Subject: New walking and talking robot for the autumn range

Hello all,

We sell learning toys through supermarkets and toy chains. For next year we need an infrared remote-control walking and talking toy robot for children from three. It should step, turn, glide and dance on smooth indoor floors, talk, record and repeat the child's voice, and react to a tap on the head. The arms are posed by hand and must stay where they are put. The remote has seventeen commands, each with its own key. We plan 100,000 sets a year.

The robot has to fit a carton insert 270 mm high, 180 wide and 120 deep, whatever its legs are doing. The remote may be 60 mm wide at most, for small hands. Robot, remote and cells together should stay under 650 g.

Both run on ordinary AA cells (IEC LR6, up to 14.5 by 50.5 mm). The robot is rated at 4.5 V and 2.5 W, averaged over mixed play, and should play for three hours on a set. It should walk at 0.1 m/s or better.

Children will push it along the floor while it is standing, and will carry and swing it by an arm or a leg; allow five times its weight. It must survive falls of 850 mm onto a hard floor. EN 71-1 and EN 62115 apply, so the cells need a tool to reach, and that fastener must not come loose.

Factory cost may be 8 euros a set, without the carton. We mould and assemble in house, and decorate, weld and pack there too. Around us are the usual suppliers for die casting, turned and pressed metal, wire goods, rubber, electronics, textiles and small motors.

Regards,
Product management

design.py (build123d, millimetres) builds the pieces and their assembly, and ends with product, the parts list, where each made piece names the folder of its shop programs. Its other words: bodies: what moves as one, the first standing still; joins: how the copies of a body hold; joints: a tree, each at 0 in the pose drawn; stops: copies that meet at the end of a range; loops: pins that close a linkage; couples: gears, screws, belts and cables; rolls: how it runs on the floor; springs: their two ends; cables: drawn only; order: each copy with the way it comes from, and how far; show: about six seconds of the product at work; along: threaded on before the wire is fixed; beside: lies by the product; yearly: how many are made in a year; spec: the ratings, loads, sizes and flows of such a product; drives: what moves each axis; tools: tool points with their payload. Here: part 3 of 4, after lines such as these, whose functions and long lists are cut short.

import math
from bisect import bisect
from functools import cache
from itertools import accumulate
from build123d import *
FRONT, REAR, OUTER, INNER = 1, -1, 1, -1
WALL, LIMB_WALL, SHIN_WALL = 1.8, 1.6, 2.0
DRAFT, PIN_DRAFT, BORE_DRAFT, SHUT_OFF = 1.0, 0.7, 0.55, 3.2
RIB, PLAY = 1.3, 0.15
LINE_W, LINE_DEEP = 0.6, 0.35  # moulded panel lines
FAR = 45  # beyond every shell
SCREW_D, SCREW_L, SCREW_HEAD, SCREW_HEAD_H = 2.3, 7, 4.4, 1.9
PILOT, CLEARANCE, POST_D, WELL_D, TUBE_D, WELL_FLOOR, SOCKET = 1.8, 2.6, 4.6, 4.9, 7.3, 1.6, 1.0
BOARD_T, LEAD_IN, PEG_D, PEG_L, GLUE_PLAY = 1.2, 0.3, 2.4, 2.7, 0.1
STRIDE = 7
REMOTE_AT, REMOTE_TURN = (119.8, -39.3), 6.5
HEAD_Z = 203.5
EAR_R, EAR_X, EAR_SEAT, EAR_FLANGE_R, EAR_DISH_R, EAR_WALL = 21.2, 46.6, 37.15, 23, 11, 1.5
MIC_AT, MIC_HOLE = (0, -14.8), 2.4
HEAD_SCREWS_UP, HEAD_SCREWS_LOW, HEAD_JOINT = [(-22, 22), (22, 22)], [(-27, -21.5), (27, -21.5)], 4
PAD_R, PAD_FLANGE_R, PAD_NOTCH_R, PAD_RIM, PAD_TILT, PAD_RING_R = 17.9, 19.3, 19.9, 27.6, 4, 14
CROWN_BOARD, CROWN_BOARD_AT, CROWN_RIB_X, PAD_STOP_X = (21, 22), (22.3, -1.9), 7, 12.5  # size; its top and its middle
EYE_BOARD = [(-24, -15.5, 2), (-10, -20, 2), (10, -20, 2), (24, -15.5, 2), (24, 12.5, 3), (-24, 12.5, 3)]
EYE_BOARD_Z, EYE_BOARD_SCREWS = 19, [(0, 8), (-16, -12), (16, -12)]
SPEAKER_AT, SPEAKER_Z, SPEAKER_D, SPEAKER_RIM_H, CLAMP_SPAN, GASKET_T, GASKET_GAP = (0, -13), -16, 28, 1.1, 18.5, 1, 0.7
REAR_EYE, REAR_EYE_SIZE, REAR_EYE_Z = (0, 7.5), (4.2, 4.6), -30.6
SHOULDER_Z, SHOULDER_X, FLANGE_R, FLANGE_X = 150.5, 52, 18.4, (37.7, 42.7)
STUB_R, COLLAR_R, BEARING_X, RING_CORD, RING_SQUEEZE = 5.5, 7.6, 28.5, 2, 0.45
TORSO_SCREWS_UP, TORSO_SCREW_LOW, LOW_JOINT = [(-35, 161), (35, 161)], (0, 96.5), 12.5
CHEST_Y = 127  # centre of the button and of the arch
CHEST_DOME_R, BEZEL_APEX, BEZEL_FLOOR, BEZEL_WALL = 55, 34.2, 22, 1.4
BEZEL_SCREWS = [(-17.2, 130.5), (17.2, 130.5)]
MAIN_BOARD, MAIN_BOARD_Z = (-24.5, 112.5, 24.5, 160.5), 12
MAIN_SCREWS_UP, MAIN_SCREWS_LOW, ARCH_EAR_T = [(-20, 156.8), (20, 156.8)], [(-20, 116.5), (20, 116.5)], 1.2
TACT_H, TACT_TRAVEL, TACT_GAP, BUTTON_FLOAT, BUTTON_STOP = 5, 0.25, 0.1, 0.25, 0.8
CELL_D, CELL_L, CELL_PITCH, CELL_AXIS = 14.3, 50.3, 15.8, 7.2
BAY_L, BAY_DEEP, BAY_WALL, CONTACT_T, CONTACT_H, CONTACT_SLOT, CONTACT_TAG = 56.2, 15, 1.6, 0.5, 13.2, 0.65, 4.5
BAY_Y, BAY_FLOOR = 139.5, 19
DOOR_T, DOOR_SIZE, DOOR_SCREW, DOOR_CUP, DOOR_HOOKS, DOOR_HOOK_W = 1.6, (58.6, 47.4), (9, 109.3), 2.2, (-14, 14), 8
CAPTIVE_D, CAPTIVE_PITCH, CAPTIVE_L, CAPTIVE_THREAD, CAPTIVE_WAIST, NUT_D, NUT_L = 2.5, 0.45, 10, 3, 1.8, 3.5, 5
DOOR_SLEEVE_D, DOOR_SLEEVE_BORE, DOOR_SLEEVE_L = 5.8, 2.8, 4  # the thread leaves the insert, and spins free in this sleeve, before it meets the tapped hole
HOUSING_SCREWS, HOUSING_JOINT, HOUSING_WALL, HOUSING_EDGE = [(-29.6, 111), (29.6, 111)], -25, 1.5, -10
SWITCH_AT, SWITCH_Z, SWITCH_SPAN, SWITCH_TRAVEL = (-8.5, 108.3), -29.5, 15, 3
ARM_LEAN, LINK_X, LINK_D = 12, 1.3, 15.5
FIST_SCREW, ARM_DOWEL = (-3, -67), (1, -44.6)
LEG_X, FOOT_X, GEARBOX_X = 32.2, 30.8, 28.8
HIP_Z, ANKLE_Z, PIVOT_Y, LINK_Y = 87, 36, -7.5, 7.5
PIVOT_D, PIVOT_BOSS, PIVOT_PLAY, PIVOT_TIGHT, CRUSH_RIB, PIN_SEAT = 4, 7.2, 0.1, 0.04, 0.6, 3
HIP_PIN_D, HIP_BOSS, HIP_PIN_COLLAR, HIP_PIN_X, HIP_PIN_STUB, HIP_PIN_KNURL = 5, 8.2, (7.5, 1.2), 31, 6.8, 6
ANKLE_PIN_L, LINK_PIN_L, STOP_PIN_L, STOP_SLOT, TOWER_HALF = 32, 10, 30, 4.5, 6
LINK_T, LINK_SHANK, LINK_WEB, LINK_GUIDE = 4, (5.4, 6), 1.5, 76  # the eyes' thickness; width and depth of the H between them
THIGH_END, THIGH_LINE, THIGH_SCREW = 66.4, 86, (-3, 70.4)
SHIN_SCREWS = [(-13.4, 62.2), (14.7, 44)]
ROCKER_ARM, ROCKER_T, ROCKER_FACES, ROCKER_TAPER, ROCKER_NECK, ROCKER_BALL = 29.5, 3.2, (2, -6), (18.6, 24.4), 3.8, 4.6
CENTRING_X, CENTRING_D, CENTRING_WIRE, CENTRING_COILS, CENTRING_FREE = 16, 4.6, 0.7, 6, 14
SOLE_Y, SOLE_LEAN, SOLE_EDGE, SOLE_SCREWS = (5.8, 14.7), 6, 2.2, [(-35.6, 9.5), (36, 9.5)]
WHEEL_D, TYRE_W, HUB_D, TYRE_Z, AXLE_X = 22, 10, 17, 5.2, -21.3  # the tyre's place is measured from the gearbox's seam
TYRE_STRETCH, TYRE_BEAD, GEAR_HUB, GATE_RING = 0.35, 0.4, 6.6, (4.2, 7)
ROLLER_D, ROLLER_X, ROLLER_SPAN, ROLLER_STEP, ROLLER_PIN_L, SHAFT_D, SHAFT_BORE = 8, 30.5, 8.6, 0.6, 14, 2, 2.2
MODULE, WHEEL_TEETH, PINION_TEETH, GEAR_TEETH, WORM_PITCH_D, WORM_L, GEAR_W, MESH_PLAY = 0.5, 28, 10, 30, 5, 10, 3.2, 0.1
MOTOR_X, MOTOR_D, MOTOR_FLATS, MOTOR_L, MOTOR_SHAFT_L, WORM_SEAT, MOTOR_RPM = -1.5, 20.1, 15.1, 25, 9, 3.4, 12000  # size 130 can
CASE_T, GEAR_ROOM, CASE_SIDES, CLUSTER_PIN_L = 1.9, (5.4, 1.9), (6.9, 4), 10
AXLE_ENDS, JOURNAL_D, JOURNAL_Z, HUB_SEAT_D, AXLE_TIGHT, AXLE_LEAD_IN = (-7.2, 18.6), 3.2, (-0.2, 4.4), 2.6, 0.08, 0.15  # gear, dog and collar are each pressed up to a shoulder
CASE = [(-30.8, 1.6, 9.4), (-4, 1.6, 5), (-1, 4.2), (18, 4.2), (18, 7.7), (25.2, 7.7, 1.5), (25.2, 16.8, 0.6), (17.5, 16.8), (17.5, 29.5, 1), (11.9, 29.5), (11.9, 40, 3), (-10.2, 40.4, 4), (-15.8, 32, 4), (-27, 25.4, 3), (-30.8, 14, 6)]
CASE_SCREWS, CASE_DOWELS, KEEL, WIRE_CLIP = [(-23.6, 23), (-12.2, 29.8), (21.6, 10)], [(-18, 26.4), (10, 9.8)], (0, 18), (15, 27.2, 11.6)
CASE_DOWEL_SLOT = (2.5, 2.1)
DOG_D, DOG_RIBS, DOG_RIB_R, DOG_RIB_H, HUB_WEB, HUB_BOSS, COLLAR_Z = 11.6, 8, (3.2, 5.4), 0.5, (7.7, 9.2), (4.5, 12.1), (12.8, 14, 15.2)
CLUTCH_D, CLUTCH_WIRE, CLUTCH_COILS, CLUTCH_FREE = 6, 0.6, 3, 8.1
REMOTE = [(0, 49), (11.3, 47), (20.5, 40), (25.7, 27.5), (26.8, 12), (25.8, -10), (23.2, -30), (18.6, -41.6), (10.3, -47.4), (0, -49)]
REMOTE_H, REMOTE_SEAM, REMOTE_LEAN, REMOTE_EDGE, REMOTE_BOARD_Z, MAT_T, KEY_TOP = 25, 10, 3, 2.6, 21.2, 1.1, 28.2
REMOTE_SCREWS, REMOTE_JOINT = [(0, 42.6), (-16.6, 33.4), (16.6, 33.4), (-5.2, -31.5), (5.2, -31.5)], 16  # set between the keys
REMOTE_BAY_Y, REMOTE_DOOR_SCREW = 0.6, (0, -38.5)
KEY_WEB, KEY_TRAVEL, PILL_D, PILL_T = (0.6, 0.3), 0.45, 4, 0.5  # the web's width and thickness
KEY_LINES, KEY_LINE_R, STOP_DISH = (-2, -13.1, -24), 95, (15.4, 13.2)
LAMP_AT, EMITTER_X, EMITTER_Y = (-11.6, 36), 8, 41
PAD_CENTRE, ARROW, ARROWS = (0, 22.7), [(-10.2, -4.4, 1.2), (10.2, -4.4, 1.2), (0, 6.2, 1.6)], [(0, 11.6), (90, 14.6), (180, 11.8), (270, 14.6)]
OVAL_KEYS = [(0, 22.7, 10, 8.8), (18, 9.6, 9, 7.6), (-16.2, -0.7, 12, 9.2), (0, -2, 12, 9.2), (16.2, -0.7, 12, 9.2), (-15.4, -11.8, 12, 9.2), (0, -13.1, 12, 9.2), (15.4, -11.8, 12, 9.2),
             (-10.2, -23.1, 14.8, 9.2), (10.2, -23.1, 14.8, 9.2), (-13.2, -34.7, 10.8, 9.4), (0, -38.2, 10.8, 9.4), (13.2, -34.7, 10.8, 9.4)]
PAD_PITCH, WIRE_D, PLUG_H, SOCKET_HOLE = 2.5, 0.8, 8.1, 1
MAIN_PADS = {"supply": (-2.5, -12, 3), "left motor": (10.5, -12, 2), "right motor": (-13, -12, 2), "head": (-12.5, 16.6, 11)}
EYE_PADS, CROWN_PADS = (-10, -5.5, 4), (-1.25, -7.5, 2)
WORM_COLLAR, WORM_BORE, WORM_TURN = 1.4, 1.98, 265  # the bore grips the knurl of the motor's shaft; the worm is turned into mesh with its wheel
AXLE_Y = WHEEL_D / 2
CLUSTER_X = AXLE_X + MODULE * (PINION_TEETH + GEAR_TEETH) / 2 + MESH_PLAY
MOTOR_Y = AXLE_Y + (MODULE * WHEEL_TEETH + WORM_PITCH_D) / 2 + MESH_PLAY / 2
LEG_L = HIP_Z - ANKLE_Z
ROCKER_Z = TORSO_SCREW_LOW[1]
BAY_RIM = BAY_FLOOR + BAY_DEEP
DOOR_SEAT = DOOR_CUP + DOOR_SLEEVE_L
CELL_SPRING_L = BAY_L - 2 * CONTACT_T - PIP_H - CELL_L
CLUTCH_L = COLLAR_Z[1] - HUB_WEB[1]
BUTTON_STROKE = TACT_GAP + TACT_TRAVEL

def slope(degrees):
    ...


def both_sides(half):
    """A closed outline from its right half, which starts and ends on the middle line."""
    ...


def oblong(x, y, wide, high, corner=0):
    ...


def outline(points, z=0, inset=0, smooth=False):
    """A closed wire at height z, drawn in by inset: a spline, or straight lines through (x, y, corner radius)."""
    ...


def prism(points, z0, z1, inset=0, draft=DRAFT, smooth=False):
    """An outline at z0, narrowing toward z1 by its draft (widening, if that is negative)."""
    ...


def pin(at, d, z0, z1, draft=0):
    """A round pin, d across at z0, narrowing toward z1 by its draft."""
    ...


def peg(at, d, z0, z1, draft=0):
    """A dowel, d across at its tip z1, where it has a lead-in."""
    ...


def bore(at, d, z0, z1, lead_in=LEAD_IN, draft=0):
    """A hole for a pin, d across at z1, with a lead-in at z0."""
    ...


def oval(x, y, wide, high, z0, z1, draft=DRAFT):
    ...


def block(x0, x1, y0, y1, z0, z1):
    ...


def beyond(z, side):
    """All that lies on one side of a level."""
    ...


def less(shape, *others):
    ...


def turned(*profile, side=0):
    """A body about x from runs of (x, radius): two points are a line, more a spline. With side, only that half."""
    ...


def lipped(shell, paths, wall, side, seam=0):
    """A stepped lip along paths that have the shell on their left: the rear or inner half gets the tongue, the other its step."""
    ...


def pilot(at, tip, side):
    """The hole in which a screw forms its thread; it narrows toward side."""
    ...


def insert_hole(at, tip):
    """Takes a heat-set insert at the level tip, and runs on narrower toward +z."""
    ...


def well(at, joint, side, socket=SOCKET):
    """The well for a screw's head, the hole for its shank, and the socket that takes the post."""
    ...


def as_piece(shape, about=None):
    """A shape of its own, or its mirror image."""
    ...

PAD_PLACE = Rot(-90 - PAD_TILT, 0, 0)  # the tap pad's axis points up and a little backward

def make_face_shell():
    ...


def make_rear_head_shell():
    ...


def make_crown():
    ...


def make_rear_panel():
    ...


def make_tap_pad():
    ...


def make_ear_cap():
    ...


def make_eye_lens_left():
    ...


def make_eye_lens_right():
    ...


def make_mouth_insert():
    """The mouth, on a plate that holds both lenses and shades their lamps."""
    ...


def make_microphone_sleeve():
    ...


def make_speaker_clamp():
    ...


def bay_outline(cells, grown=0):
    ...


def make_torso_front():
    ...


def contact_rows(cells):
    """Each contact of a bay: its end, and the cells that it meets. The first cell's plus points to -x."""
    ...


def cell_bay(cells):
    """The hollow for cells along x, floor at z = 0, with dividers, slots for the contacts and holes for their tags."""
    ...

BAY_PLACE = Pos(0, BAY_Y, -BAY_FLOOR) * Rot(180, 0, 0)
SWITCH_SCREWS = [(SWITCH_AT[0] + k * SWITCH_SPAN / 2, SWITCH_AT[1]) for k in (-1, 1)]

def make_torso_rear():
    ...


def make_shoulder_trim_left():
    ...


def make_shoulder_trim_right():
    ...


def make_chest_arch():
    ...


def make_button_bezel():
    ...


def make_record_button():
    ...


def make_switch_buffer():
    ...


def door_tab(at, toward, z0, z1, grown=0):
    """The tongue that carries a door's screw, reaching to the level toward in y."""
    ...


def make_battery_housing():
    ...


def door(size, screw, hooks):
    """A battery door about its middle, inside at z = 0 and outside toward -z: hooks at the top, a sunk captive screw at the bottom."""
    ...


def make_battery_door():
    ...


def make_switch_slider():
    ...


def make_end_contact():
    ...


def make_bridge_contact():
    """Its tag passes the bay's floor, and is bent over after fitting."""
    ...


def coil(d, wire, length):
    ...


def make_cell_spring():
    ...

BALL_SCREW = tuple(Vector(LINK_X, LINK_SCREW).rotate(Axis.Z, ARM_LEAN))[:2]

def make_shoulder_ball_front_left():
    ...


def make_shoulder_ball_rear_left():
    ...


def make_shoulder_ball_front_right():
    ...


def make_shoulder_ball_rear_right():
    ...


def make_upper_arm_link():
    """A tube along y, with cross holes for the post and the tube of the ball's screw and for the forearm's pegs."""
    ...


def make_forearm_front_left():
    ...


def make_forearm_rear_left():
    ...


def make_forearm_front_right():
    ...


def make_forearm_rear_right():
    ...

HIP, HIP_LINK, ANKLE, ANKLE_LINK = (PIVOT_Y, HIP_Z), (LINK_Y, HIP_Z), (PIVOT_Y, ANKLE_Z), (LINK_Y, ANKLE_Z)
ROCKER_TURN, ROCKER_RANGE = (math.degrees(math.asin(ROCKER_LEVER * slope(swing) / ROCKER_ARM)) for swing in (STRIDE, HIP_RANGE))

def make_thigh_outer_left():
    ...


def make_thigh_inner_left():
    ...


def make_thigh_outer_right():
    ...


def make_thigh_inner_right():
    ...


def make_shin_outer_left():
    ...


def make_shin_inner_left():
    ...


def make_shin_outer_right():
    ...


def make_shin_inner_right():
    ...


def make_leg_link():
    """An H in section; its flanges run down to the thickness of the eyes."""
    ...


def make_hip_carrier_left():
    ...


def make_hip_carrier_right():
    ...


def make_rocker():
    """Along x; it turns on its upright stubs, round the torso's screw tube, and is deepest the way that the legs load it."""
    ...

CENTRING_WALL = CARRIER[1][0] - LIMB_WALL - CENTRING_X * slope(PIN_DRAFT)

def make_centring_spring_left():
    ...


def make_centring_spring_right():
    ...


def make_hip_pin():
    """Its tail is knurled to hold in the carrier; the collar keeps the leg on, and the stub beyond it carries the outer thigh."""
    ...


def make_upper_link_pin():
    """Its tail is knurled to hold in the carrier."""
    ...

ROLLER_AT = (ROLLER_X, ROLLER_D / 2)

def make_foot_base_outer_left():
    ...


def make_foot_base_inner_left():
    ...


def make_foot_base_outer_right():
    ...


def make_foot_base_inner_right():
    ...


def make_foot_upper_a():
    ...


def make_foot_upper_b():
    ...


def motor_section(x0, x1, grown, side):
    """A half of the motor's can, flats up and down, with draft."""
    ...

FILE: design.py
def gear_rooms(side, grown=0):
    """The rooms for motor, worm, gears and the link's eye."""
    depth = GEAR_ROOM[side > 0] + grown
    wheel, gear = (MODULE * (teeth + 2) + 0.6 + 2 * grown for teeth in (WHEEL_TEETH, GEAR_TEETH))
    rooms = [pin((CLUSTER_X, AXLE_Y), wheel, 0, side * depth, PIN_DRAFT)] + ([pin((AXLE_X, AXLE_Y), gear, 0, -depth, PIN_DRAFT)] if side == INNER else [])
    worm = WORM_PITCH_D / 2 + MODULE + 0.35 + grown
    rooms += [Pos(0, MOTOR_Y) * turned([(MOTOR_X - WORM_SEAT - WORM_L - 0.7 - grown, worm), (MOTOR_X + 2, worm + 0.3)], side=side)]
    rooms += [motor_section(MOTOR_X - 0.2 - grown, MOTOR_X + MOTOR_L + 0.2 + grown, 0.05 + grown, side)]
    return rooms + [prism(oblong(LINK_Y + 3, ANKLE_Z + 6, 14.4, 20, 3.6), 0, side * (LINK_T / 2 + 0.2 + grown), -grown)]


def gate_ring(side):
    """Room for the stub of a gear's gate: the worm wheel's outside, the axle gear's inside."""
    at, floor = (CLUSTER_X if side == OUTER else AXLE_X, AXLE_Y), side * GEAR_ROOM[side > 0]
    return less(pin(at, GATE_RING[1], floor - side * 0.2, floor + side * 0.45), pin(at, GATE_RING[0], -FAR, FAR))


def gearbox_half(side):
    depth = CASE_SIDES[side > 0]
    low, high = SOLE_Y[0] - 0.1, SOLE_Y[0] + LIMB_WALL + 0.2
    with BuildPart() as half:
        add(prism(CASE, 0, side * CASE_T))
        add(pin((CLUSTER_X, AXLE_Y), MODULE * (WHEEL_TEETH + 2) + 3, 0, side * depth, PIN_DRAFT))
        add(pin((AXLE_X, AXLE_Y), 2 * (AXLE_X - CASE[0][0]) - 0.3 if side == INNER else JOURNAL_D + 3.4, 0, side * depth, PIN_DRAFT))
        add(Pos(0, MOTOR_Y) * turned([(MOTOR_X - WORM_SEAT - WORM_L - 1.9, CASE_SIDES[1] + 0.3), (MOTOR_X, CASE_SIDES[1] + 0.6)], side=side))
        add(motor_section(MOTOR_X - 1.6, CASE[8][0] - 0.3, 1.25, side))
        add(prism([(LINK_Y - 6, 28.2), (LINK_Y + 4.1, 28.2), (LINK_Y + 4.1, ANKLE_Z + 3.9, 3.4), (LINK_Y - 6, ANKLE_Z + 3.9)], 0, side * (LINK_T / 2 + 1.8)))  # the link's fork
        add([prism(oblong(*rib_at), 0, side * (CASE_SIDES[1] - 0.4)) for rib_at in ((PIVOT_Y, ANKLE_Z - 7.5, 1.8, 11), (PIVOT_Y / 2 + 2, ANKLE_Z, 8, 1.8))])  # these brace the ankle's boss
        add([pin(at, PIVOT_BOSS + 0.2, 0, side * (TOWER_HALF + k), PIN_DRAFT) for at, k in ((ANKLE, 0), (ANKLE_LINK, 0.5))])
        add([prism(oblong(sum(KEEL) / 2, (y0 + y1) / 2, KEEL[1] - KEEL[0] - 1, y1 - y0), 0, side * (CASE_T + 2.2), draft=PIN_DRAFT) for y0, y1 in ((low - 1.3, low), (high, high + 1.3))])  # the base's floor runs between these
        if side == INNER:
            add([pin(at, POST_D + 0.2, 0, -SCREW_L, PIN_DRAFT) for at in CASE_SCREWS])
            add([pin(at, 2, 0, CASE_T - 0.2, 2) for at in CASE_DOWELS])
        else:
            for x, y in CASE_DOWELS:  # the link pin places the halves; the dowels' holes are slots that point at it
                toward = math.degrees(math.atan2(ANKLE_LINK[1] - y, ANKLE_LINK[0] - x))
                add(Pos(x, y) * Rot(0, 0, toward) * prism(oblong(0, 0, *CASE_DOWEL_SLOT, 1), -1, FAR, draft=0), mode=Mode.SUBTRACT)
            add([pin(at, WELL_D, CASE_T, FAR) for at in CASE_SCREWS], mode=Mode.SUBTRACT)
            x, y, top = WIRE_CLIP
            add([prism(oblong(x, y + k * (WIRE_D + RIB + 0.3) / 2, 2.4, RIB), top, 1, draft=-BORE_DRAFT) for k in (-1, 1)])
        add([*gear_rooms(side), gate_ring(side)], mode=Mode.SUBTRACT)
        add([pin(at, PILOT - 0.06 if side == INNER else CLEARANCE, -side, side * FAR, -BORE_DRAFT) for at in CASE_SCREWS], mode=Mode.SUBTRACT)
        add(bore((AXLE_X, AXLE_Y), (JOURNAL_D if side == OUTER else SHAFT_D) + PIVOT_PLAY, 0 if side == OUTER else -GEAR_ROOM[0], side * FAR, AXLE_LEAD_IN), mode=Mode.SUBTRACT)
        add([bore(ANKLE, PIVOT_D + PIVOT_PLAY, side * TOWER_HALF, -side), bore(ANKLE_LINK, PIVOT_D - PIVOT_TIGHT, side * (LINK_T / 2 + 0.2), side * (LINK_PIN_L / 2 + 0.2))], mode=Mode.SUBTRACT)
        if side == INNER:
            add(pin((CLUSTER_X, AXLE_Y), 4.4, -GEAR_ROOM[0], -8.2, DRAFT))
        add(pin((CLUSTER_X, AXLE_Y), SHAFT_D + 0.05, -side, 3.1 if side == OUTER else 2.9 - CLUSTER_PIN_L), mode=Mode.SUBTRACT)
    return half.part


@cache
def make_gearbox_outer_left():
    return gearbox_half(OUTER)


@cache
def make_gearbox_inner_left():
    return gearbox_half(INNER)


def make_gearbox_outer_right():
    return as_piece(make_gearbox_outer_left(), Plane.XY)


def make_gearbox_inner_right():
    return as_piece(make_gearbox_inner_left(), Plane.XY)


def gear_outline(teeth, shift=0.0, backlash=0.06):
    """Involute teeth, 20 degrees; a tooth points along +x."""
    pitch, angle = MODULE * teeth / 2, math.radians(20)
    base, tip, root = pitch * math.cos(angle), pitch + MODULE * (1 + shift), pitch - MODULE * (1.25 - shift)
    involute = lambda a: math.tan(a) - a
    half = lambda r: (math.pi * MODULE / 2 + 2 * shift * MODULE * math.tan(angle) - backlash) / (2 * pitch) + involute(angle) - involute(math.acos(min(base / r, 1)))
    spot = lambda r, a: Vector(r * math.cos(a), r * math.sin(a))
    edges = []
    for k in range(teeth):
        a, radii = 2 * math.pi * k / teeth, (root, (max(base, root) + tip) / 2, tip)
        rise, fall = [spot(r, a - half(r)) for r in radii], [spot(r, a + half(r)) for r in radii[::-1]]
        edges += [Edge.make_three_point_arc(*rise), Edge.make_line(rise[2], fall[0]), Edge.make_three_point_arc(*fall), Edge.make_line(fall[2], spot(root, a + 2 * math.pi / teeth - half(root)))]
    return Face(Wire(edges))


def make_worm_wheel():
    """The wheel lies about z = 0, its pinion below."""
    with BuildPart() as cluster:
        extrude(gear_outline(WHEEL_TEETH), GEAR_W / 2, both=True)
        extrude(Pos(0, 0, -GEAR_W / 2) * gear_outline(PINION_TEETH, 0.2), GEAR_ROOM[0] - 0.2 - GEAR_W / 2, dir=(0, 0, -1))
        add(pin((0, 0), 10, GEAR_W / 2 - 1.2, 3), mode=Mode.SUBTRACT)
        add(pin((0, 0), GEAR_HUB, 0, GEAR_ROOM[1] - 0.1, DRAFT))
        Hole(SHAFT_BORE / 2)
    return cluster.part


def make_axle_gear():
    z0 = 0.2 - GEAR_ROOM[0]
    with BuildPart() as gear:
        extrude(Pos(0, 0, z0) * gear_outline(GEAR_TEETH, -0.1), GEAR_W, dir=(0, 0, 1))
        add(pin((0, 0), 10.6, z0 + 2, 0), mode=Mode.SUBTRACT)
        add(pin((0, 0), 4.4, z0 + 1, JOURNAL_Z[0], DRAFT))
        add(bore((0, 0), SHAFT_D - AXLE_TIGHT, JOURNAL_Z[0], -FAR, AXLE_LEAD_IN), mode=Mode.SUBTRACT)
    return gear.part


def make_worm():
    """One right-hand start along y, and a collar; it is pressed on until the motor's shaft meets the floor of its bore."""
    lead, pitch = math.pi * MODULE, WORM_PITCH_D / 2
    root, tip, flank = pitch - 1.25 * MODULE, pitch + MODULE, slope(20)
    wide = lambda r: lead / 4 + 0.02 + (r - pitch) * flank
    gap = Face(Wire.make_polygon([(r, 0, k * wide(r)) for r, k in ((root, -1), (tip + 0.2, -1), (tip + 0.2, 1), (root, 1))]))
    turn = Solid.sweep(gap, Wire([Edge.make_helix(lead, lead, pitch)]), is_frenet=True)
    with BuildPart() as worm:
        add(Rot(0, 0, 90) * pin((0, 0), 2 * tip, 0, WORM_L))
        for k in range(-1, math.ceil(WORM_L / lead) + 1):
            add(Pos(0, 0, k * lead) * turn, mode=Mode.SUBTRACT)
        add(pin((0, 0), 2 * tip + 0.2, 0, WORM_COLLAR))
        add(bore((0, 0), WORM_BORE, 0, MOTOR_SHAFT_L - WORM_SEAT), mode=Mode.SUBTRACT)
    return as_piece(Rot(-90, 0, 0) * worm.part)


def axle_profile():
    (start, end), (gear, dog), r = AXLE_ENDS, JOURNAL_Z, SHAFT_D / 2
    return [(r - LEAD_IN, start), (r, start + LEAD_IN), (r, gear), (JOURNAL_D / 2, gear), (JOURNAL_D / 2, dog), (HUB_SEAT_D / 2, dog), (HUB_SEAT_D / 2, COLLAR_Z[0]), (r, COLLAR_Z[0]), (r, end - LEAD_IN), (r - LEAD_IN, end)]


def make_axle():
    """Knurled where the gear, the clutch's dog and its collar sit; each passes the knurls before its own with room to spare."""
    return lathed(*axle_profile())


def ring_of(*points):
    """A ring about z from its section, as (radius, z)."""
    with BuildPart() as ring:
        with BuildSketch(Plane.XZ):
            with BuildLine():
                Polyline(*points, close=True)
            make_face()
        revolve(axis=Axis.Z)
    return ring.part


def dog_ribs(grown=0):
    """Radial ribs with flanks of 45 degrees."""
    (r0, r1), half = DOG_RIB_R, DOG_RIB_H + 0.4
    ridge = Face(Wire.make_polygon([(r0 - grown, k * y, HUB_WEB[0] + z) for k, y, z in ((-1, half, -0.2), (1, half, -0.2), (1, 0.2, DOG_RIB_H), (-1, 0.2, DOG_RIB_H))]))
    return [Rot(0, 0, 360 * k / DOG_RIBS) * Solid.extrude(ridge, (r1 - r0 + 2 * grown, 0, 0)) for k in range(DOG_RIBS)]


def make_clutch_dog():
    seat, nose, start = (HUB_SEAT_D - AXLE_TIGHT) / 2, JOURNAL_D / 2 + 0.9, JOURNAL_Z[1]
    with BuildPart() as dog:
        add(ring_of((seat, start + AXLE_LEAD_IN), (seat + AXLE_LEAD_IN, start), (nose, start), (nose + 0.3, TYRE_Z + 0.8), (DOG_D / 2, TYRE_Z + 0.8), (DOG_D / 2, HUB_WEB[0]), (seat, HUB_WEB[0])))
        add(dog_ribs())
    return dog.part


def tyre_bead(radius):
    """The ridge round the hub's middle, and the groove in the tyre that it holds."""
    return [(radius, -1), (radius + TYRE_BEAD, TYRE_BEAD - 1), (radius + TYRE_BEAD + 0.02, 0), (radius + TYRE_BEAD, 1 - TYRE_BEAD), (radius, 1)]


def make_wheel_hub():
    """It runs free on the axle, and lifts off the dog when it is forced."""
    (inner, outer), (boss, end), lean = HUB_WEB, HUB_BOSS, TYRE_W / 2 * slope(DRAFT)
    rim, seat, z0, z1 = HUB_D / 2 - RIB, (HUB_SEAT_D + PLAY) / 2, TYRE_Z, TYRE_Z + TYRE_W
    bead = [(r, z + (z0 + z1) / 2) for r, z in tyre_bead(HUB_D / 2)]
    with BuildPart() as hub:
        add(ring_of((seat, inner + LEAD_IN), (seat + LEAD_IN, inner), (rim - lean, inner), (rim, z0), (HUB_D / 2 - lean, z0), *bead, (HUB_D / 2 - lean, z1), (rim, z1), (rim - lean, outer),
                    (boss / 2, outer), (boss / 2 - lean, end), (seat, end)))
        add(dog_ribs(0.2), mode=Mode.SUBTRACT)
    return hub.part


def make_clutch_spring():
    return coil(CLUTCH_D, CLUTCH_WIRE, CLUTCH_L)


def make_clutch_collar():
    start, seat, end = COLLAR_Z
    hole, spigot, flange = (SHAFT_D - AXLE_TIGHT) / 2, HUB_BOSS[0] / 2, CLUTCH_D / 2 + 0.6
    return ring_of((hole, start + AXLE_LEAD_IN), (hole + AXLE_LEAD_IN, start), (spigot, start), (spigot, seat), (flange, seat), (flange, end), (hole, end))


def make_tyre():
    with BuildPart() as tyre:
        with BuildSketch():
            Circle(WHEEL_D / 2)
            Circle(HUB_D / 2 - TYRE_STRETCH, mode=Mode.SUBTRACT)
        extrude(amount=TYRE_W / 2, both=True)
        fillet(tyre.edges().filter_by(GeomType.CIRCLE).group_by(SortBy.RADIUS)[-1], 0.8)
        add(lathed(*tyre_bead(HUB_D / 2 - TYRE_STRETCH)), mode=Mode.SUBTRACT)
    return tyre.part


def make_heel_roller():
    """Slightly crowned; a sleeve at each end keeps it off the lugs."""
    r, half, hole, lean = ROLLER_D / 2, ROLLER_SPAN / 2 - 2 * PLAY, SHAFT_BORE / 2, ROLLER_SPAN / 2 * slope(DRAFT)
    end = [(r - lean, half - ROLLER_STEP), (hole + RIB, half - ROLLER_STEP), (hole + RIB - lean, half), (hole, half)]
    return ring_of(*[(x, -z) for x, z in end[::-1]], (r, 0), *end)


# ---- Remote control ----

REMOTE_BAY_PLACE = Pos(0, REMOTE_BAY_Y, DOOR_T + BAY_DEEP) * Rot(0, 0, 90) * Rot(180, 0, 0)
REMOTE_DOOR_SIZE = (2 * CELL_PITCH + 0.8, BAY_L + 0.4)
MAT_TOP = REMOTE_BOARD_Z + MAT_T


def remote_shell(end, inset=0):
    """From the seam to the height end."""
    way = math.copysign(1, end - REMOTE_SEAM)
    with BuildPart() as body:
        add(prism(both_sides(REMOTE), REMOTE_SEAM, end - way * inset, inset, REMOTE_LEAN, True))
        fillet(body.faces().sort_by(Axis.Z)[-(way > 0)].edges(), REMOTE_EDGE - inset)
    return body.part


def arrow(turn, far):
    spots = [Vector(x, y + far).rotate(Axis.Z, turn) + Vector(PAD_CENTRE) for x, y, _ in ARROW]
    return [(v.X, v.Y, point[2]) for v, point in zip(spots, ARROW)]


def keys(z0, z1, grown=0, draft=DRAFT):
    return [prism(arrow(*a), z0, z1, -grown, draft) for a in ARROWS] + [oval(x, y, w + 2 * grown, h + 2 * grown, z0, z1, draft) for x, y, w, h in OVAL_KEYS]


KEY_SPOTS = [tuple(Vector(0, far - 0.8).rotate(Axis.Z, turn) + Vector(PAD_CENTRE))[:2] for turn, far in ARROWS] + [k[:2] for k in OVAL_KEYS]


def emitter_hole(grown=0):
    return Pos(EMITTER_X, 0, REMOTE_SEAM) * Rot(0, 0, 90) * turned([(40, 1.9 + grown), (55, 1.9 + grown)])


def remote_half(end, side):
    """Lipped all round, but for the emitter's hole."""
    rim = outline(both_sides(REMOTE), smooth=True)
    start, long = (EMITTER_X + 3) / rim.length, 1 - 6 / rim.length
    path = [tuple(rim.position_at((start + long * k / 60) % 1))[:2] for k in range(61)]
    return lipped(less(remote_shell(end), remote_shell(end, LIMB_WALL), emitter_hole()), [path[::-1]], LIMB_WALL, side, REMOTE_SEAM)


def make_remote_top():
    under = REMOTE_H - LIMB_WALL
    with BuildPart() as top:
        add(remote_half(REMOTE_H, 1))
        add([pin(at, POST_D, REMOTE_JOINT, under + 0.5, -PIN_DRAFT) for at in REMOTE_SCREWS])
        add([pin(at, POST_D + 1.1, MAT_TOP - 0.2, under + 0.5) for at in REMOTE_SCREWS])  # these clamp the key mat
        add([less(pilot(at, REMOTE_JOINT, 1), beyond(under, 1)) for at in REMOTE_SCREWS], mode=Mode.SUBTRACT)
        sunk = REMOTE_H - LINE_DEEP
        add([less(pin((0, y + KEY_LINE_R), 2 * KEY_LINE_R + LINE_W, sunk, FAR), pin((0, y + KEY_LINE_R), 2 * KEY_LINE_R - LINE_W, 0, FAR)) for y in KEY_LINES], mode=Mode.SUBTRACT)
        add(oval(*PAD_CENTRE, *STOP_DISH, sunk, REMOTE_H + 0.5, -45), mode=Mode.SUBTRACT)
        add(keys(MAT_TOP, FAR, 0.2, -DRAFT) + [pin(LAMP_AT, 3.2, MAT_TOP, FAR)], mode=Mode.SUBTRACT)
    return top.part


def remote_bay_case(inset=0):
    """The walls round the cells and the door's screw."""
    with BuildPart() as case:
        add(REMOTE_BAY_PLACE * prism(bay_outline(2, BAY_WALL - inset), inset - WALL, BAY_DEEP + 1, draft=-PIN_DRAFT))
        add(door_tab(REMOTE_DOOR_SCREW, 0, 1, DOOR_T + 1.3 - inset, 1.5 - inset))
        add(pin(REMOTE_DOOR_SCREW, TUBE_D + 2.8 - 2 * inset, 1, DOOR_T + DOOR_SEAT + 1.3 - inset, DRAFT))
    return case.part


def remote_hook_notch(grown=0):
    return prism(oblong(0, REMOTE_BAY_Y + BAY_L / 2 + 1.3, DOOR_HOOK_W + 0.6, 2.8), DOOR_T - 0.05 - grown, REMOTE_BOARD_Z, -grown, -SHUT_OFF)

def make_remote_base():
    seat = REMOTE_BOARD_Z - BOARD_T
    with BuildPart() as base:
        add(remote_half(0, -1))
        add(remote_bay_case())
        add([pin(at, TUBE_D, seat, 1, -PIN_DRAFT) for at in REMOTE_SCREWS])
        add(pin(REMOTE_DOOR_SCREW, 2 * NUT_D, DOOR_T + DOOR_SEAT + NUT_L + 2.2, 4, -PIN_DRAFT))
        add(REMOTE_BAY_PLACE * cell_bay(2), mode=Mode.SUBTRACT)
        add([prism(oblong(0, REMOTE_BAY_Y, *REMOTE_DOOR_SIZE, 1.5), DOOR_T, -1, -0.15, 0), door_tab(REMOTE_DOOR_SCREW, 0, DOOR_T, -1, 0.2)], mode=Mode.SUBTRACT)
        add([pin(REMOTE_DOOR_SCREW, TUBE_D + 0.3, DOOR_T, DOOR_T + DOOR_SEAT, BORE_DRAFT), insert_hole(REMOTE_DOOR_SCREW, DOOR_T + DOOR_SEAT), remote_hook_notch()], mode=Mode.SUBTRACT)
        add([hole for at in REMOTE_SCREWS for hole in well(at, REMOTE_JOINT, -1, seat - REMOTE_JOINT)], mode=Mode.SUBTRACT)
    return base.part


def make_remote_door():
    with BuildPart() as lid:
        add(door(REMOTE_DOOR_SIZE, (0, REMOTE_DOOR_SCREW[1] - REMOTE_BAY_Y), [0]))
    return lid.part


REMOTE_SHEET_INSET = 2.7


def remote_sheet(z0, z1):
    """The outline of the key mat and of the board, with their holes for the posts."""
    with BuildPart() as sheet:
        extrude(Face(outline(both_sides(REMOTE), z0, REMOTE_SHEET_INSET, True)), z1 - z0, dir=(0, 0, 1))
        add([pin(at, POST_D + 0.4, z0 - 1, z1 + 1) for at in REMOTE_SCREWS], mode=Mode.SUBTRACT)
    return sheet.part


PILL_PLACES = [Pos(*at, REMOTE_BOARD_Z + KEY_TRAVEL) for at in KEY_SPOTS]


def make_key_pill():
    return lathed((PILL_D / 2, 0), (PILL_D / 2, PILL_T))


def make_key_mat():
    """Each key stands on a thin web, and is moulded onto a conductive pill."""
    with BuildPart() as mat:
        add(remote_sheet(REMOTE_BOARD_Z, MAT_TOP))
        add(keys(MAT_TOP - 0.1, KEY_TOP, 0, 2))
        fillet(mat.edges().group_by(Axis.Z)[-1], 0.7)
        add(keys(REMOTE_BOARD_Z - 1, MAT_TOP - KEY_WEB[1], KEY_WEB[0], 0) + [pin(LAMP_AT, 4.2, 0, FAR)], mode=Mode.SUBTRACT)
        add([p * make_key_pill() for p in PILL_PLACES], mode=Mode.SUBTRACT)
    return mat.part


# ---- Circuit boards, bare

MAIN_OUTLINE = oblong(0, (MAIN_BOARD[1] + MAIN_BOARD[3]) / 2 - CHEST_Y, MAIN_BOARD[2] - MAIN_BOARD[0], MAIN_BOARD[3] - MAIN_BOARD[1], 2)
MAIN_HOLES = [(x, y - CHEST_Y) for x, y in MAIN_SCREWS_UP + MAIN_SCREWS_LOW]
LEAD_PITCH, LEAD_HOLE = 2.54, 0.9
MIC_LEADS, LAMP_LEADS = ([(x + k * LEAD_PITCH / 2, y) for k in (-1, 1)] for x, y in (MIC_AT, LAMP_AT))
TAG_SLOTS, TAG_SLOT_SIZE = [(k * CELL_PITCH / 2, REMOTE_BAY_Y - (BAY_L - CONTACT_T) / 2) for k in (1, -1)], (3.2, 0.9)  # plus, minus


def pad_row(x, y, count):
    return [(x + k * PAD_PITCH, y) for k in range(count)]


def crown_board_outline():
    (wide, long), slot = CROWN_BOARD, RIB / 2 + 0.25
    edge = [(-wide / 2, -long / 2, 1)] + [(k * CROWN_RIB_X + u, v - long / 2, r) for k in (-1, 1) for u, v, r in ((-slot, 0, 0), (-slot, 2, 0.5), (slot, 2, 0.5), (slot, 0, 0))] + [(wide / 2, -long / 2, 1)]
    return edge + [(-x, -y, r) for x, y, r in edge]


def bare_board(points, holes=(), leads=(), lead_hole=LEAD_HOLE):
    with BuildPart() as board:
        extrude(Face(outline(points)), BOARD_T, dir=(0, 0, 1))
        for spots, d in ((holes, CLEARANCE), (leads, lead_hole)):
            if spots:
                with Locations(*spots):
                    Hole(d / 2)
    return board.part


def make_main_board():
    return bare_board(MAIN_OUTLINE, MAIN_HOLES, [p for row in MAIN_PADS.values() for p in pad_row(*row)], SOCKET_HOLE)


def make_eye_board():
    return bare_board(EYE_BOARD, EYE_BOARD_SCREWS, MIC_LEADS + pad_row(*EYE_PADS))


def make_crown_board():
    return bare_board(crown_board_outline(), (), pad_row(*CROWN_PADS))


def make_remote_board():
    with BuildPart() as board:
        add(remote_sheet(0, BOARD_T))
        with Locations(*LAMP_LEADS):
            Hole(LEAD_HOLE / 2)
        with BuildSketch():
            with Locations(*TAG_SLOTS):
                SlotOverall(*TAG_SLOT_SIZE)
        extrude(amount=BOARD_T, mode=Mode.SUBTRACT)
    return board.part


# ---- Bought parts ----

def lathed(*points):
    """About z, from (radius, z)."""
    with BuildPart() as part:
        with BuildSketch(Plane.XZ):
            with BuildLine():
                Polyline((0, points[0][1]), *points, (0, points[-1][1]), close=True)
            make_face()
        revolve(axis=Axis.Z)
    return part.part


def pan_head(*shank):
    with BuildPart() as screw:
        add(lathed(*shank, (SCREW_HEAD / 2, 0), (SCREW_HEAD / 2, 1.1), (1.45, SCREW_HEAD_H)))
        with Locations((0, 0, SCREW_HEAD_H)):
            Box(2.3, 0.5, 2, mode=Mode.SUBTRACT)
            Box(0.5, 2.3, 2, mode=Mode.SUBTRACT)
    return screw.part


def make_screw():
    return pan_head((0.25, -SCREW_L), (SCREW_D / 2, 0.8 * SCREW_D - SCREW_L), (SCREW_D / 2, 0))


def make_door_screw():
    r, waist, end = CAPTIVE_D / 2, CAPTIVE_WAIST / 2, CAPTIVE_THREAD - CAPTIVE_L
    return pan_head((r - LEAD_IN, -CAPTIVE_L), (r, LEAD_IN - CAPTIVE_L), (r, end), (waist, end), (waist, 0))


def make_door_insert():
    return ring_of((CAPTIVE_D / 2, 0), (NUT_D / 2, 0), (NUT_D / 2, -NUT_L), (CAPTIVE_D / 2, -NUT_L))


def dowel(d, length):
    return lathed((0.4 * d, 0), (d / 2, 0.1 * d), (d / 2, length - 0.1 * d), (0.4 * d, length))


def make_cell():
    r = CELL_D / 2
    return lathed((r - 0.4, 0), (r, 0.5), (r, CELL_L - 1.7), (r - 0.4, CELL_L - 1.2), (2.55, CELL_L - 1.2), (2.55, CELL_L))


def make_friction_ring():
    with BuildPart() as ring:
        Torus(STUB_R + RING_CORD / 2, RING_CORD / 2)
    return ring.part


def make_motor():
    def can(less_d, top, length):
        with BuildSketch(Plane.XY.offset(top)) as shape:
            Circle((MOTOR_D - less_d) / 2)
            Rectangle(MOTOR_D + 1, MOTOR_FLATS - less_d, mode=Mode.INTERSECT)
        return Solid.extrude(shape.sketch.face(), (0, 0, -length))

    with BuildPart() as motor:
        add(can(0, 0, MOTOR_L - 5))
        fillet(motor.faces().sort_by(Axis.Z)[-1].edges(), 0.9)
        add([can(1, 5 - MOTOR_L, 5), pin((0, 0), 6.1, 0, 1.6), pin((0, 0), 6.1, -MOTOR_L, -MOTOR_L - 1.5)])  # end cap and bearings
        add([block(k * MOTOR_TAG - 0.2, k * MOTOR_TAG + 0.2, -1, 1, -MOTOR_L, -MOTOR_L - 3) for k in (-1, 1)])
        add(pin((0, 0), SHAFT_D + 0.04, -2.6, 2), mode=Mode.SUBTRACT)
    return motor.part


MOTOR_TAG = 6.6


def make_motor_shaft():
    return lathed((SHAFT_D / 2, -2.5), (SHAFT_D / 2, MOTOR_SHAFT_L - 0.2), (SHAFT_D / 2 - 0.2, MOTOR_SHAFT_L))


def make_suppressor():
    """A disc capacitor whose leads span the motor's tags."""
    with BuildPart() as disc:
        add(lathed((1.6, -0.8), (2.2, -0.3), (2.2, 0.3), (1.6, 0.8)))
        Cylinder(0.25, 2 * MOTOR_TAG - 0.4, rotation=(0, 90, 0))
    return disc.part


def make_speaker():
    """Basket, cone and solder tags; the sound goes to +z."""
    with BuildPart() as speaker:
        add(lathed((6.75, -5), (6.75, -3.1), (11.4, -3.1), (11.7, -SPEAKER_RIM_H), (SPEAKER_D / 2, -SPEAKER_RIM_H), (SPEAKER_D / 2, 0), (12, 0), (12, -0.5), (4.9, -1.8), (2.5, -1)))
        add(block(-2.6, 2.6, -10.7, -7.1, -3, -3.9))
    return speaker.part


def make_speaker_gasket():
    return ring_of((SPEAKER_D / 2 - 1.8, 0), (SPEAKER_D / 2, 0), (SPEAKER_D / 2, GASKET_T), (SPEAKER_D / 2 - 1.8, GASKET_T))


def eh_socket(name):
    """JST EH, on the board's back: its first pin is at the origin, and its one long wall keys the plug."""
    ways = MAIN_PADS[name][2]
    end = (ways - 1) * PAD_PITCH
    with BuildPart() as socket:
        add(block(-2.5, end + 2.5, -1.6, 2.2, 0, -6))
        add(block(-1.7, end + 1.7, -2, 1.65, -1.6, -7), mode=Mode.SUBTRACT)
        add([peg(at, 0.8, 3.2, -5.6) for at in pad_row(0, 0, ways)])
    return socket.part


def eh_plug(name):
    ways = MAIN_PADS[name][2]
    end = (ways - 1) * PAD_PITCH
    with BuildPart() as plug:
        add([block(-1.6, end + 1.6, -1.6, 1.55, -1.6, -PLUG_H), block(-2.25, end + 2.25, -1.6, 2.2, -6.2, -PLUG_H)])
        add([pin(at, 0.78, 0, -6) for at in pad_row(0, 0, ways)], mode=Mode.SUBTRACT)
    return plug.part


def make_supply_socket():
    return eh_socket("supply")


def make_supply_plug():
    return eh_plug("supply")


def make_head_socket():
    return eh_socket("head")


def make_head_plug():
    return eh_plug("head")


def make_motor_socket():
    return eh_socket("left motor")


def make_motor_plug():
    return eh_plug("left motor")


def make_microphone():
    with BuildPart() as microphone:
        add(lathed((2.85, 0), (3, 0.15), (3, 2.45), (2.75, 2.7), (2.2, 2.7), (2.2, 2.9)))
        add([pin((k * LEAD_PITCH / 2, 0), 0.4, 0.1, -2) for k in (-1, 1)])
    return microphone.part


def make_receiver():
    """It looks along -z; its three leads point to +y."""
    with BuildPart() as receiver:
        add([block(-3.2, 3.2, -3.5, 3.5, 0, 3), pin((0, 0), 3.8, 0, -1.6, 20)])
        add([block(k * LEAD_PITCH - 0.25, k * LEAD_PITCH + 0.25, 3, 6.2, 1.8, 2.2) for k in (-1, 0, 1)])
    return receiver.part


def make_push_switch():
    with BuildPart() as switch:
        add([block(-3, 3, -3, 3, 0, 3.5), *[block(-4.5, 4.5, y - 0.35, y + 0.35, 0, 0.3) for y in (-2.25, 2.25)]])
        add(pin((0, 0), 3.7, 2.7 - BUTTON_STROKE, 4), mode=Mode.SUBTRACT)
    return switch.part


def make_push_plunger():
    return lathed((1.75, 2.7), (1.75, TACT_H - 0.15), (1.6, TACT_H))


SWITCH_EAR_T, SWITCH_LEVER, SWITCH_LUG = 0.4, 6.3, -7.6


def make_slide_switch():
    with BuildPart() as switch:
        add([block(-5, 5, -2.9, 2.9, -4.8, 0), block(-9.8, 9.8, -2.9, 2.9, 0, SWITCH_EAR_T)])
        add([block(x - 0.2, x + 0.2, -0.8, 0.8, -4, SWITCH_LUG) for x in (-3, 0, 3)])
        add([pin((k * SWITCH_SPAN / 2, 0), CLEARANCE, -1, 1) for k in (-1, 1)] + [block(-1.5 - SWITCH_TRAVEL / 2, 1.5 + SWITCH_TRAVEL / 2, -1.6, 1.6, -2, 1)], mode=Mode.SUBTRACT)
    return switch.part


def make_slide_lever():
    with BuildPart() as lever:
        add(block(-1.5, 1.5, -1.5, 1.5, -1.95, SWITCH_LEVER))
    return lever.part


def make_lamp():
    with BuildPart() as lamp:
        add(lathed((1.9, 0), (1.9, 1), (1.5, 1), (1.5, 3.7), (1.2, 4.6), (0.5, 5.1)))
        add([pin((k * LEAD_PITCH / 2, 0), 0.5, 0.1, -2.2) for k in (-1, 1)])
    return lamp.part


# ---- Where everything stands ----

LEFT, RIGHT = HANDS = (1, -1)
DROP = LEG_L * (1 - math.cos(math.radians(STRIDE)))  # the body sinks as the legs part
FROM_FRONT, FROM_SIDE = Plane.XZ.location, Plane.YZ.location
torso = Pos(0, 0, -DROP) * FROM_FRONT
head = torso * Pos(0, HEAD_Z)
hips = Pos(0, 0, -DROP) * FROM_SIDE
rocker = Pos(0, PIVOT_Y, ROCKER_Z - DROP) * Rot(0, 0, ROCKER_TURN) * FROM_FRONT
crown_board = head * Pos(0, CROWN_BOARD_AT[0] - BOARD_T, CROWN_BOARD_AT[1]) * Rot(-90, 0, 0)
eye_board = head * Pos(0, 0, EYE_BOARD_Z - BOARD_T)
main_board = torso * Pos(0, CHEST_Y, MAIN_BOARD_Z - BOARD_T)
speaker = head * Pos(*SPEAKER_AT, SPEAKER_Z) * Rot(0, 180, 0)
receiver = head * Pos(*REAR_EYE, REAR_EYE_Z)
switch = torso * Pos(*SWITCH_AT, SWITCH_Z) * Rot(0, 180, 0)
remote = Pos(*REMOTE_AT) * Rot(0, 0, REMOTE_TURN)
back_bay, remote_bay = torso * BAY_PLACE, remote * REMOTE_BAY_PLACE
back_door = torso * Pos(0, BAY_Y, -BAY_RIM)
remote_door = remote * Pos(0, REMOTE_BAY_Y, DOOR_T)


def outward(hand):
    """Turns a round part's +z toward that side."""
    return Rot(0, 90 - 90 * hand, 0)


def arm(hand):
    return Pos(hand * SHOULDER_X, 0, SHOULDER_Z - DROP) * FROM_FRONT


def forearm(hand):
    return arm(hand) * Rot(0, 0, hand * ARM_LEAN)


def leg(hand):
    return hips * Pos(*HIP, hand * LEG_X) * Rot(0, 0, -hand * STRIDE) * Pos(-HIP[0], -HIP[1])


def foot(hand, seam=FOOT_X):
    return FROM_SIDE * Pos(-hand * LEG_L * math.sin(math.radians(STRIDE)), 0, hand * seam)


def gearbox(hand):
    return foot(hand, GEARBOX_X)


def shaft(hand, at, turn=0):
    return gearbox(hand) * Pos(*at) * Rot(0, 0, turn) * outward(hand)


def motor(hand):
    return gearbox(hand) * Pos(MOTOR_X, MOTOR_Y) * Rot(0, -90, 0)


def screwed(place, spots, z, side):
    """Screws whose heads bear at the level z and lie toward side."""
    return [place * Pos(*at, z) * outward(side) for at in spots]


def contacts(bay, cells, size):
    return [bay * Pos(end * BAY_L / 2, sum(ys) / len(ys)) * Rot(0, 0, 90 + 90 * end) * FROM_SIDE for end, ys in contact_rows(cells) if len(ys) == size]


def cell_places(bay, cells):
    """Each at its minus contact, pointing to its plus."""
    return [bay * Pos((-1) ** k * (BAY_L / 2 - CONTACT_T), ((cells - 1) / 2 - k) * CELL_PITCH, CELL_AXIS) * Rot(0, -90 * (-1) ** k, 0) for k in range(cells)]


def socket(name):
    return main_board * Pos(*MAIN_PADS[name][:2])


def centring(hand):
    return Pos(hand * CENTRING_X + ROCKER_FACES[1] * slope(ROCKER_TURN), CENTRING_WALL - 0.03, ROCKER_Z - DROP) * Rot(90, 0, 0)


if __name__ == "__main__":
    screw, cell, cell_spring, end_contact, bridge_contact = make_screw(), make_cell(), make_cell_spring(), make_end_contact(), make_bridge_contact()
    push_switch, push_plunger, hip_pin, upper_a, upper_b = make_push_switch(), make_push_plunger(), make_hip_pin(), make_foot_upper_a(), make_foot_upper_b()
    ear_cap, arm_link, leg_link, worm, worm_wheel, axle_gear, axle = make_ear_cap(), make_upper_arm_link(), make_leg_link(), make_worm(), make_worm_wheel(), make_axle_gear(), make_axle()
    hub, tyre, roller, dog, clutch_spring, collar = make_wheel_hub(), make_tyre(), make_heel_roller(), make_clutch_dog(), make_clutch_spring(), make_clutch_collar()
    head_seat = SOCKET + WELL_FLOOR
    door_posts = screwed(torso, [DOOR_SCREW], DOOR_SEAT - BAY_RIM, REAR) + screwed(remote, [REMOTE_DOOR_SCREW], DOOR_T + DOOR_SEAT, -1)
    assembly = Compound(children=[
        torso * make_torso_front(),  # Torso front-1
        torso * make_torso_rear(),  # Torso rear-1
        *[p * screw for p in screwed(torso, TORSO_SCREWS_UP, -head_seat, REAR) + screwed(torso, [TORSO_SCREW_LOW], LOW_JOINT - WELL_FLOOR, REAR)],  # Torso screw
        torso * make_shoulder_trim_left(),  # Shoulder trim left-1
        torso * make_shoulder_trim_right(),  # Shoulder trim right-1
        torso * make_chest_arch(),  # Chest arch-1
        torso * make_button_bezel(),  # Button bezel-1
        torso * make_record_button(),  # Record button-1
        *[p * screw for p in screwed(torso, BEZEL_SCREWS, BEZEL_FLOOR - WELL_FLOOR, REAR)],  # Bezel screw
        main_board * make_main_board(),  # Main board-1
        *[p * screw for p in screwed(main_board, MAIN_HOLES, 0, REAR)],  # Main board screw
        *[board * Pos(0, 0, BOARD_T) * push_switch for board in (main_board, crown_board)],  # Push switch
        *[board * Pos(0, 0, BOARD_T) * push_plunger for board in (main_board, crown_board)],  # Push plunger
        *[p * make_switch_buffer() for p in (main_board * Pos(0, 0, BOARD_T + TACT_H + TACT_GAP), head * PAD_PLACE * Pos(0, 0, PAD_RIM))],  # Switch buffer
        socket("supply") * make_supply_socket(),  # Supply socket-1
        socket("supply") * make_supply_plug(),  # Supply plug-1
        socket("head") * make_head_socket(),  # Head socket-1
        socket("head") * make_head_plug(),  # Head plug-1
        *[socket(name) * make_motor_socket() for name in ("left motor", "right motor")],  # Motor socket
        *[socket(name) * make_motor_plug() for name in ("left motor", "right motor")],  # Motor plug
        torso * make_battery_housing(),  # Battery housing-1
        *[p * screw for p in screwed(torso, HOUSING_SCREWS, HOUSING_JOINT - WELL_FLOOR, REAR)],  # Housing screw
        back_door * make_battery_door(),  # Battery door-1
        *[p * Pos(0, 0, DOOR_SLEEVE_L + WELL_FLOOR) * make_door_screw() for p in door_posts],  # Door screw
        *[p * make_door_insert() for p in door_posts],  # Door insert
        switch * make_slide_switch(),  # Slide switch-1
        switch * Pos(-SWITCH_TRAVEL / 2, 0) * make_slide_lever(),  # Slide lever-1
        switch * Pos(-SWITCH_TRAVEL / 2, 0, SWITCH_LEVER - 3) * make_switch_slider(),  # Switch slider-1
        *[p * screw for p in screwed(torso, SWITCH_SCREWS, SWITCH_Z - SWITCH_EAR_T, REAR)],  # Switch screw
        *[p * end_contact for p in contacts(back_bay, 3, 1) + contacts(remote_bay, 2, 1)],  # End contact
        *[p * bridge_contact for p in contacts(back_bay, 3, 2) + contacts(remote_bay, 2, 2)],  # Bridge contact
        *[p * cell_spring for p in cell_places(back_bay, 3) + cell_places(remote_bay, 2)],  # Cell spring
        *[p * Pos(0, 0, CELL_SPRING_L) * cell for p in cell_places(back_bay, 3) + cell_places(remote_bay, 2)],  # Cell
        head * make_face_shell(),  # Face shell-1
        head * make_rear_head_shell(),  # Rear head shell-1
        head * make_crown(),  # Crown-1
        head * make_rear_panel(),  # Rear panel-1
        *[p * screw for p in screwed(head, HEAD_SCREWS_UP + HEAD_SCREWS_LOW, HEAD_JOINT - WELL_FLOOR, REAR)],  # Head screw
        head * PAD_PLACE * make_tap_pad(),  # Tap pad-1
        crown_board * make_crown_board(),  # Crown board-1
        *[head * Pos(hand * EAR_SEAT, 0) * Rot(0, 90 * hand, 0) * ear_cap for hand in HANDS],  # Ear cap
        head * make_eye_lens_left(),  # Eye lens left-1
        head * make_eye_lens_right(),  # Eye lens right-1
        head * make_mouth_insert(),  # Mouth insert-1
        eye_board * make_eye_board(),  # Eye board-1
        *[p * screw for p in screwed(eye_board, EYE_BOARD_SCREWS, 0, REAR)],  # Eye board screw
        head * Pos(*MIC_AT, EYE_BOARD_Z) * make_microphone(),  # Microphone-1
        head * Pos(*MIC_AT, EYE_BOARD_Z) * make_microphone_sleeve(),  # Microphone sleeve-1
        speaker * make_speaker(),  # Speaker-1
        speaker * make_speaker_gasket(),  # Speaker gasket-1
        head * Pos(*SPEAKER_AT, SPEAKER_Z + SPEAKER_RIM_H) * make_speaker_clamp(),  # Speaker clamp-1
        *[p * screw for p in screwed(head * Pos(SPEAKER_AT), [(-CLAMP_SPAN, 0), (CLAMP_SPAN, 0)], SPEAKER_Z + SPEAKER_RIM_H + WELL_FLOOR, FRONT)],  # Speaker screw
        receiver * make_receiver(),  # Rear infrared receiver-1
        arm(LEFT) * make_shoulder_ball_front_left(),  # Shoulder ball front left-1
        arm(LEFT) * make_shoulder_ball_rear_left(),  # Shoulder ball rear left-1
        arm(RIGHT) * make_shoulder_ball_front_right(),  # Shoulder ball front right-1
        arm(RIGHT) * make_shoulder_ball_rear_right(),  # Shoulder ball rear right-1
        *[forearm(hand) * Pos(hand * LINK_X, 0) * arm_link for hand in HANDS],  # Upper arm link
        forearm(LEFT) * make_forearm_front_left(),  # Forearm front left-1
        forearm(LEFT) * make_forearm_rear_left(),  # Forearm rear left-1
        forearm(RIGHT) * make_forearm_front_right(),  # Forearm front right-1
        forearm(RIGHT) * make_forearm_rear_right(),  # Forearm rear right-1
        *[p * screw for hand in HANDS for place, (x, y) in ((arm, BALL_SCREW), (forearm, FIST_SCREW)) for p in screwed(place(hand), [(hand * x, y)], -head_seat, REAR)],  # Arm screw
        *[torso * Pos(hand * (BEARING_X - (RING_CORD - RING_SQUEEZE) / 2), SHOULDER_Z) * Rot(0, 90, 0) * make_friction_ring() for hand in HANDS],  # Friction ring
        hips * make_hip_carrier_left(),  # Hip carrier left-1
        hips * make_hip_carrier_right(),  # Hip carrier right-1
        *[hips * Pos(*HIP, hand * HIP_PIN_X) * outward(hand) * hip_pin for hand in HANDS],  # Hip pin
        *[hips * Pos(*HIP_LINK, hand * PIN_SEAT) * outward(hand) * make_upper_link_pin() for hand in HANDS],  # Upper link pin
        rocker * make_rocker(),  # Rocker-1
        centring(LEFT) * make_centring_spring_left(),  # Centring spring left-1
        centring(RIGHT) * make_centring_spring_right(),  # Centring spring right-1
        leg(LEFT) * make_thigh_outer_left(),  # Thigh outer left-1
        leg(LEFT) * make_thigh_inner_left(),  # Thigh inner left-1
        leg(RIGHT) * make_thigh_outer_right(),  # Thigh outer right-1
        leg(RIGHT) * make_thigh_inner_right(),  # Thigh inner right-1
        leg(LEFT) * make_shin_outer_left(),  # Shin outer left-1
        leg(LEFT) * make_shin_inner_left(),  # Shin inner left-1
        leg(RIGHT) * make_shin_outer_right(),  # Shin outer right-1
        leg(RIGHT) * make_shin_inner_right(),  # Shin inner right-1
        *[p * screw for hand in HANDS for p in screwed(leg(hand), [THIGH_SCREW, *SHIN_SCREWS], -hand * head_seat, -hand)],  # Leg screw
        *[hips * Pos(*HIP_LINK, hand * GEARBOX_X) * Rot(0, 0, -hand * STRIDE) * leg_link for hand in HANDS],  # Leg link
        *[foot(hand, LEG_X) * Pos(*ANKLE, -ANKLE_PIN_L / 2) * dowel(PIVOT_D, ANKLE_PIN_L) for hand in HANDS],  # Ankle pin
        *[shaft(hand, ANKLE_LINK) * Pos(0, 0, -LINK_PIN_L / 2) * dowel(PIVOT_D, LINK_PIN_L) for hand in HANDS],  # Link pin
        foot(LEFT) * make_foot_base_outer_left(),  # Foot base outer left-1
        foot(LEFT) * make_foot_base_inner_left(),  # Foot base inner left-1
        foot(RIGHT) * make_foot_base_outer_right(),  # Foot base outer right-1
        foot(RIGHT) * make_foot_base_inner_right(),  # Foot base inner right-1
        *[foot(hand) * upper_a for hand in HANDS],  # Foot upper A
        *[foot(hand) * upper_b for hand in HANDS],  # Foot upper B
        *[p * screw for hand in HANDS for p in screwed(foot(hand), SOLE_SCREWS, -hand * head_seat, -hand)],  # Foot screw
        gearbox(LEFT) * make_gearbox_outer_left(),  # Gearbox outer left-1
        gearbox(LEFT) * make_gearbox_inner_left(),  # Gearbox inner left-1
        gearbox(RIGHT) * make_gearbox_outer_right(),  # Gearbox outer right-1
        gearbox(RIGHT) * make_gearbox_inner_right(),  # Gearbox inner right-1
        *[p * screw for hand in HANDS for p in screwed(gearbox(hand), CASE_SCREWS, hand * CASE_T, hand)],  # Gearbox screw
        *[motor(hand) * make_motor() for hand in HANDS],  # Motor
        *[motor(hand) * make_motor_shaft() for hand in HANDS],  # Motor shaft
        *[motor(hand) * Pos(0, 0, -MOTOR_L - 2.4) * make_suppressor() for hand in HANDS],  # Suppression capacitor
        *[motor(hand) * Pos(0, 0, WORM_SEAT) * Rot(0, 0, WORM_TURN) * Rot(90, 0, 0) * worm for hand in HANDS],  # Worm
        *[shaft(hand, (CLUSTER_X, AXLE_Y)) * worm_wheel for hand in HANDS],  # Worm wheel
        *[shaft(hand, (CLUSTER_X, AXLE_Y)) * Pos(0, 0, 3 - CLUSTER_PIN_L) * dowel(SHAFT_D, CLUSTER_PIN_L) for hand in HANDS],  # Gear pin
        *[shaft(hand, (AXLE_X, AXLE_Y), 180 / GEAR_TEETH) * axle_gear for hand in HANDS],  # Axle gear
        *[shaft(hand, (AXLE_X, AXLE_Y)) * axle for hand in HANDS],  # Axle
        *[shaft(hand, (AXLE_X, AXLE_Y)) * dog for hand in HANDS],  # Clutch dog
        *[shaft(hand, (AXLE_X, AXLE_Y)) * hub for hand in HANDS],  # Wheel hub
        *[shaft(hand, (AXLE_X, AXLE_Y)) * Pos(0, 0, HUB_WEB[1]) * clutch_spring for hand in HANDS],  # Clutch spring
        *[shaft(hand, (AXLE_X, AXLE_Y)) * collar for hand in HANDS],  # Clutch collar
        *[shaft(hand, (AXLE_X, AXLE_Y)) * Pos(0, 0, TYRE_Z + TYRE_W / 2) * tyre for hand in HANDS],  # Tyre
        *[foot(hand) * Pos(*ROLLER_AT, hand * ROLLER_SPAN / 2) * outward(hand) * roller for hand in HANDS],  # Heel roller
        *[foot(hand) * Pos(*ROLLER_AT) * outward(hand) * Pos(0, 0, (ROLLER_SPAN - ROLLER_PIN_L) / 2) * dowel(SHAFT_D, ROLLER_PIN_L) for hand in HANDS],  # Roller pin
        remote * make_remote_base(),  # Remote base-1
        remote * make_remote_top(),  # Remote top-1
        remote * make_key_mat(),  # Key mat-1
        *[remote * p * make_key_pill() for p in PILL_PLACES],  # Key pill
        remote * Pos(0, 0, REMOTE_BOARD_Z - BOARD_T) * make_remote_board(),  # Remote board-1
        remote * Pos(*LAMP_AT, REMOTE_BOARD_Z) * make_lamp(),  # Remote lamp-1
        remote_door * make_remote_door(),  # Remote door-1
        *[p * screw for p in screwed(remote, REMOTE_SCREWS, REMOTE_JOINT - WELL_FLOOR, -1)],  # Remote screw
    ])


# ---- The product ----

WHITE, BLUE, GREEN, BLACK, GREY = "#f1eff1 plastic", "#0f78cf plastic", "#9ccc28 plastic", "black plastic", "#5b5e66 plastic"
SIDES = {LEFT: "left", RIGHT: "right"}
SCREW_KINDS = ["Torso", "Bezel", "Main board", "Housing", "Switch", "Head", "Eye board", "Speaker", "Arm", "Leg", "Foot", "Gearbox", "Remote"]
PLUGS = {"Supply": MAIN_PADS["supply"][2], "Head": MAIN_PADS["head"][2], "Motor": MAIN_PADS["left motor"][2]}
MOTOR_NAME, PUSH_NAME, SLIDE_NAME = "small brushed DC motor 130 with knurled shaft, 4.5 V, 12000 rpm", "tactile switch 6 x 6 x 5, surface mount, 1.6 N", "panel slide switch SPDT, 3 mm travel, 2 A"
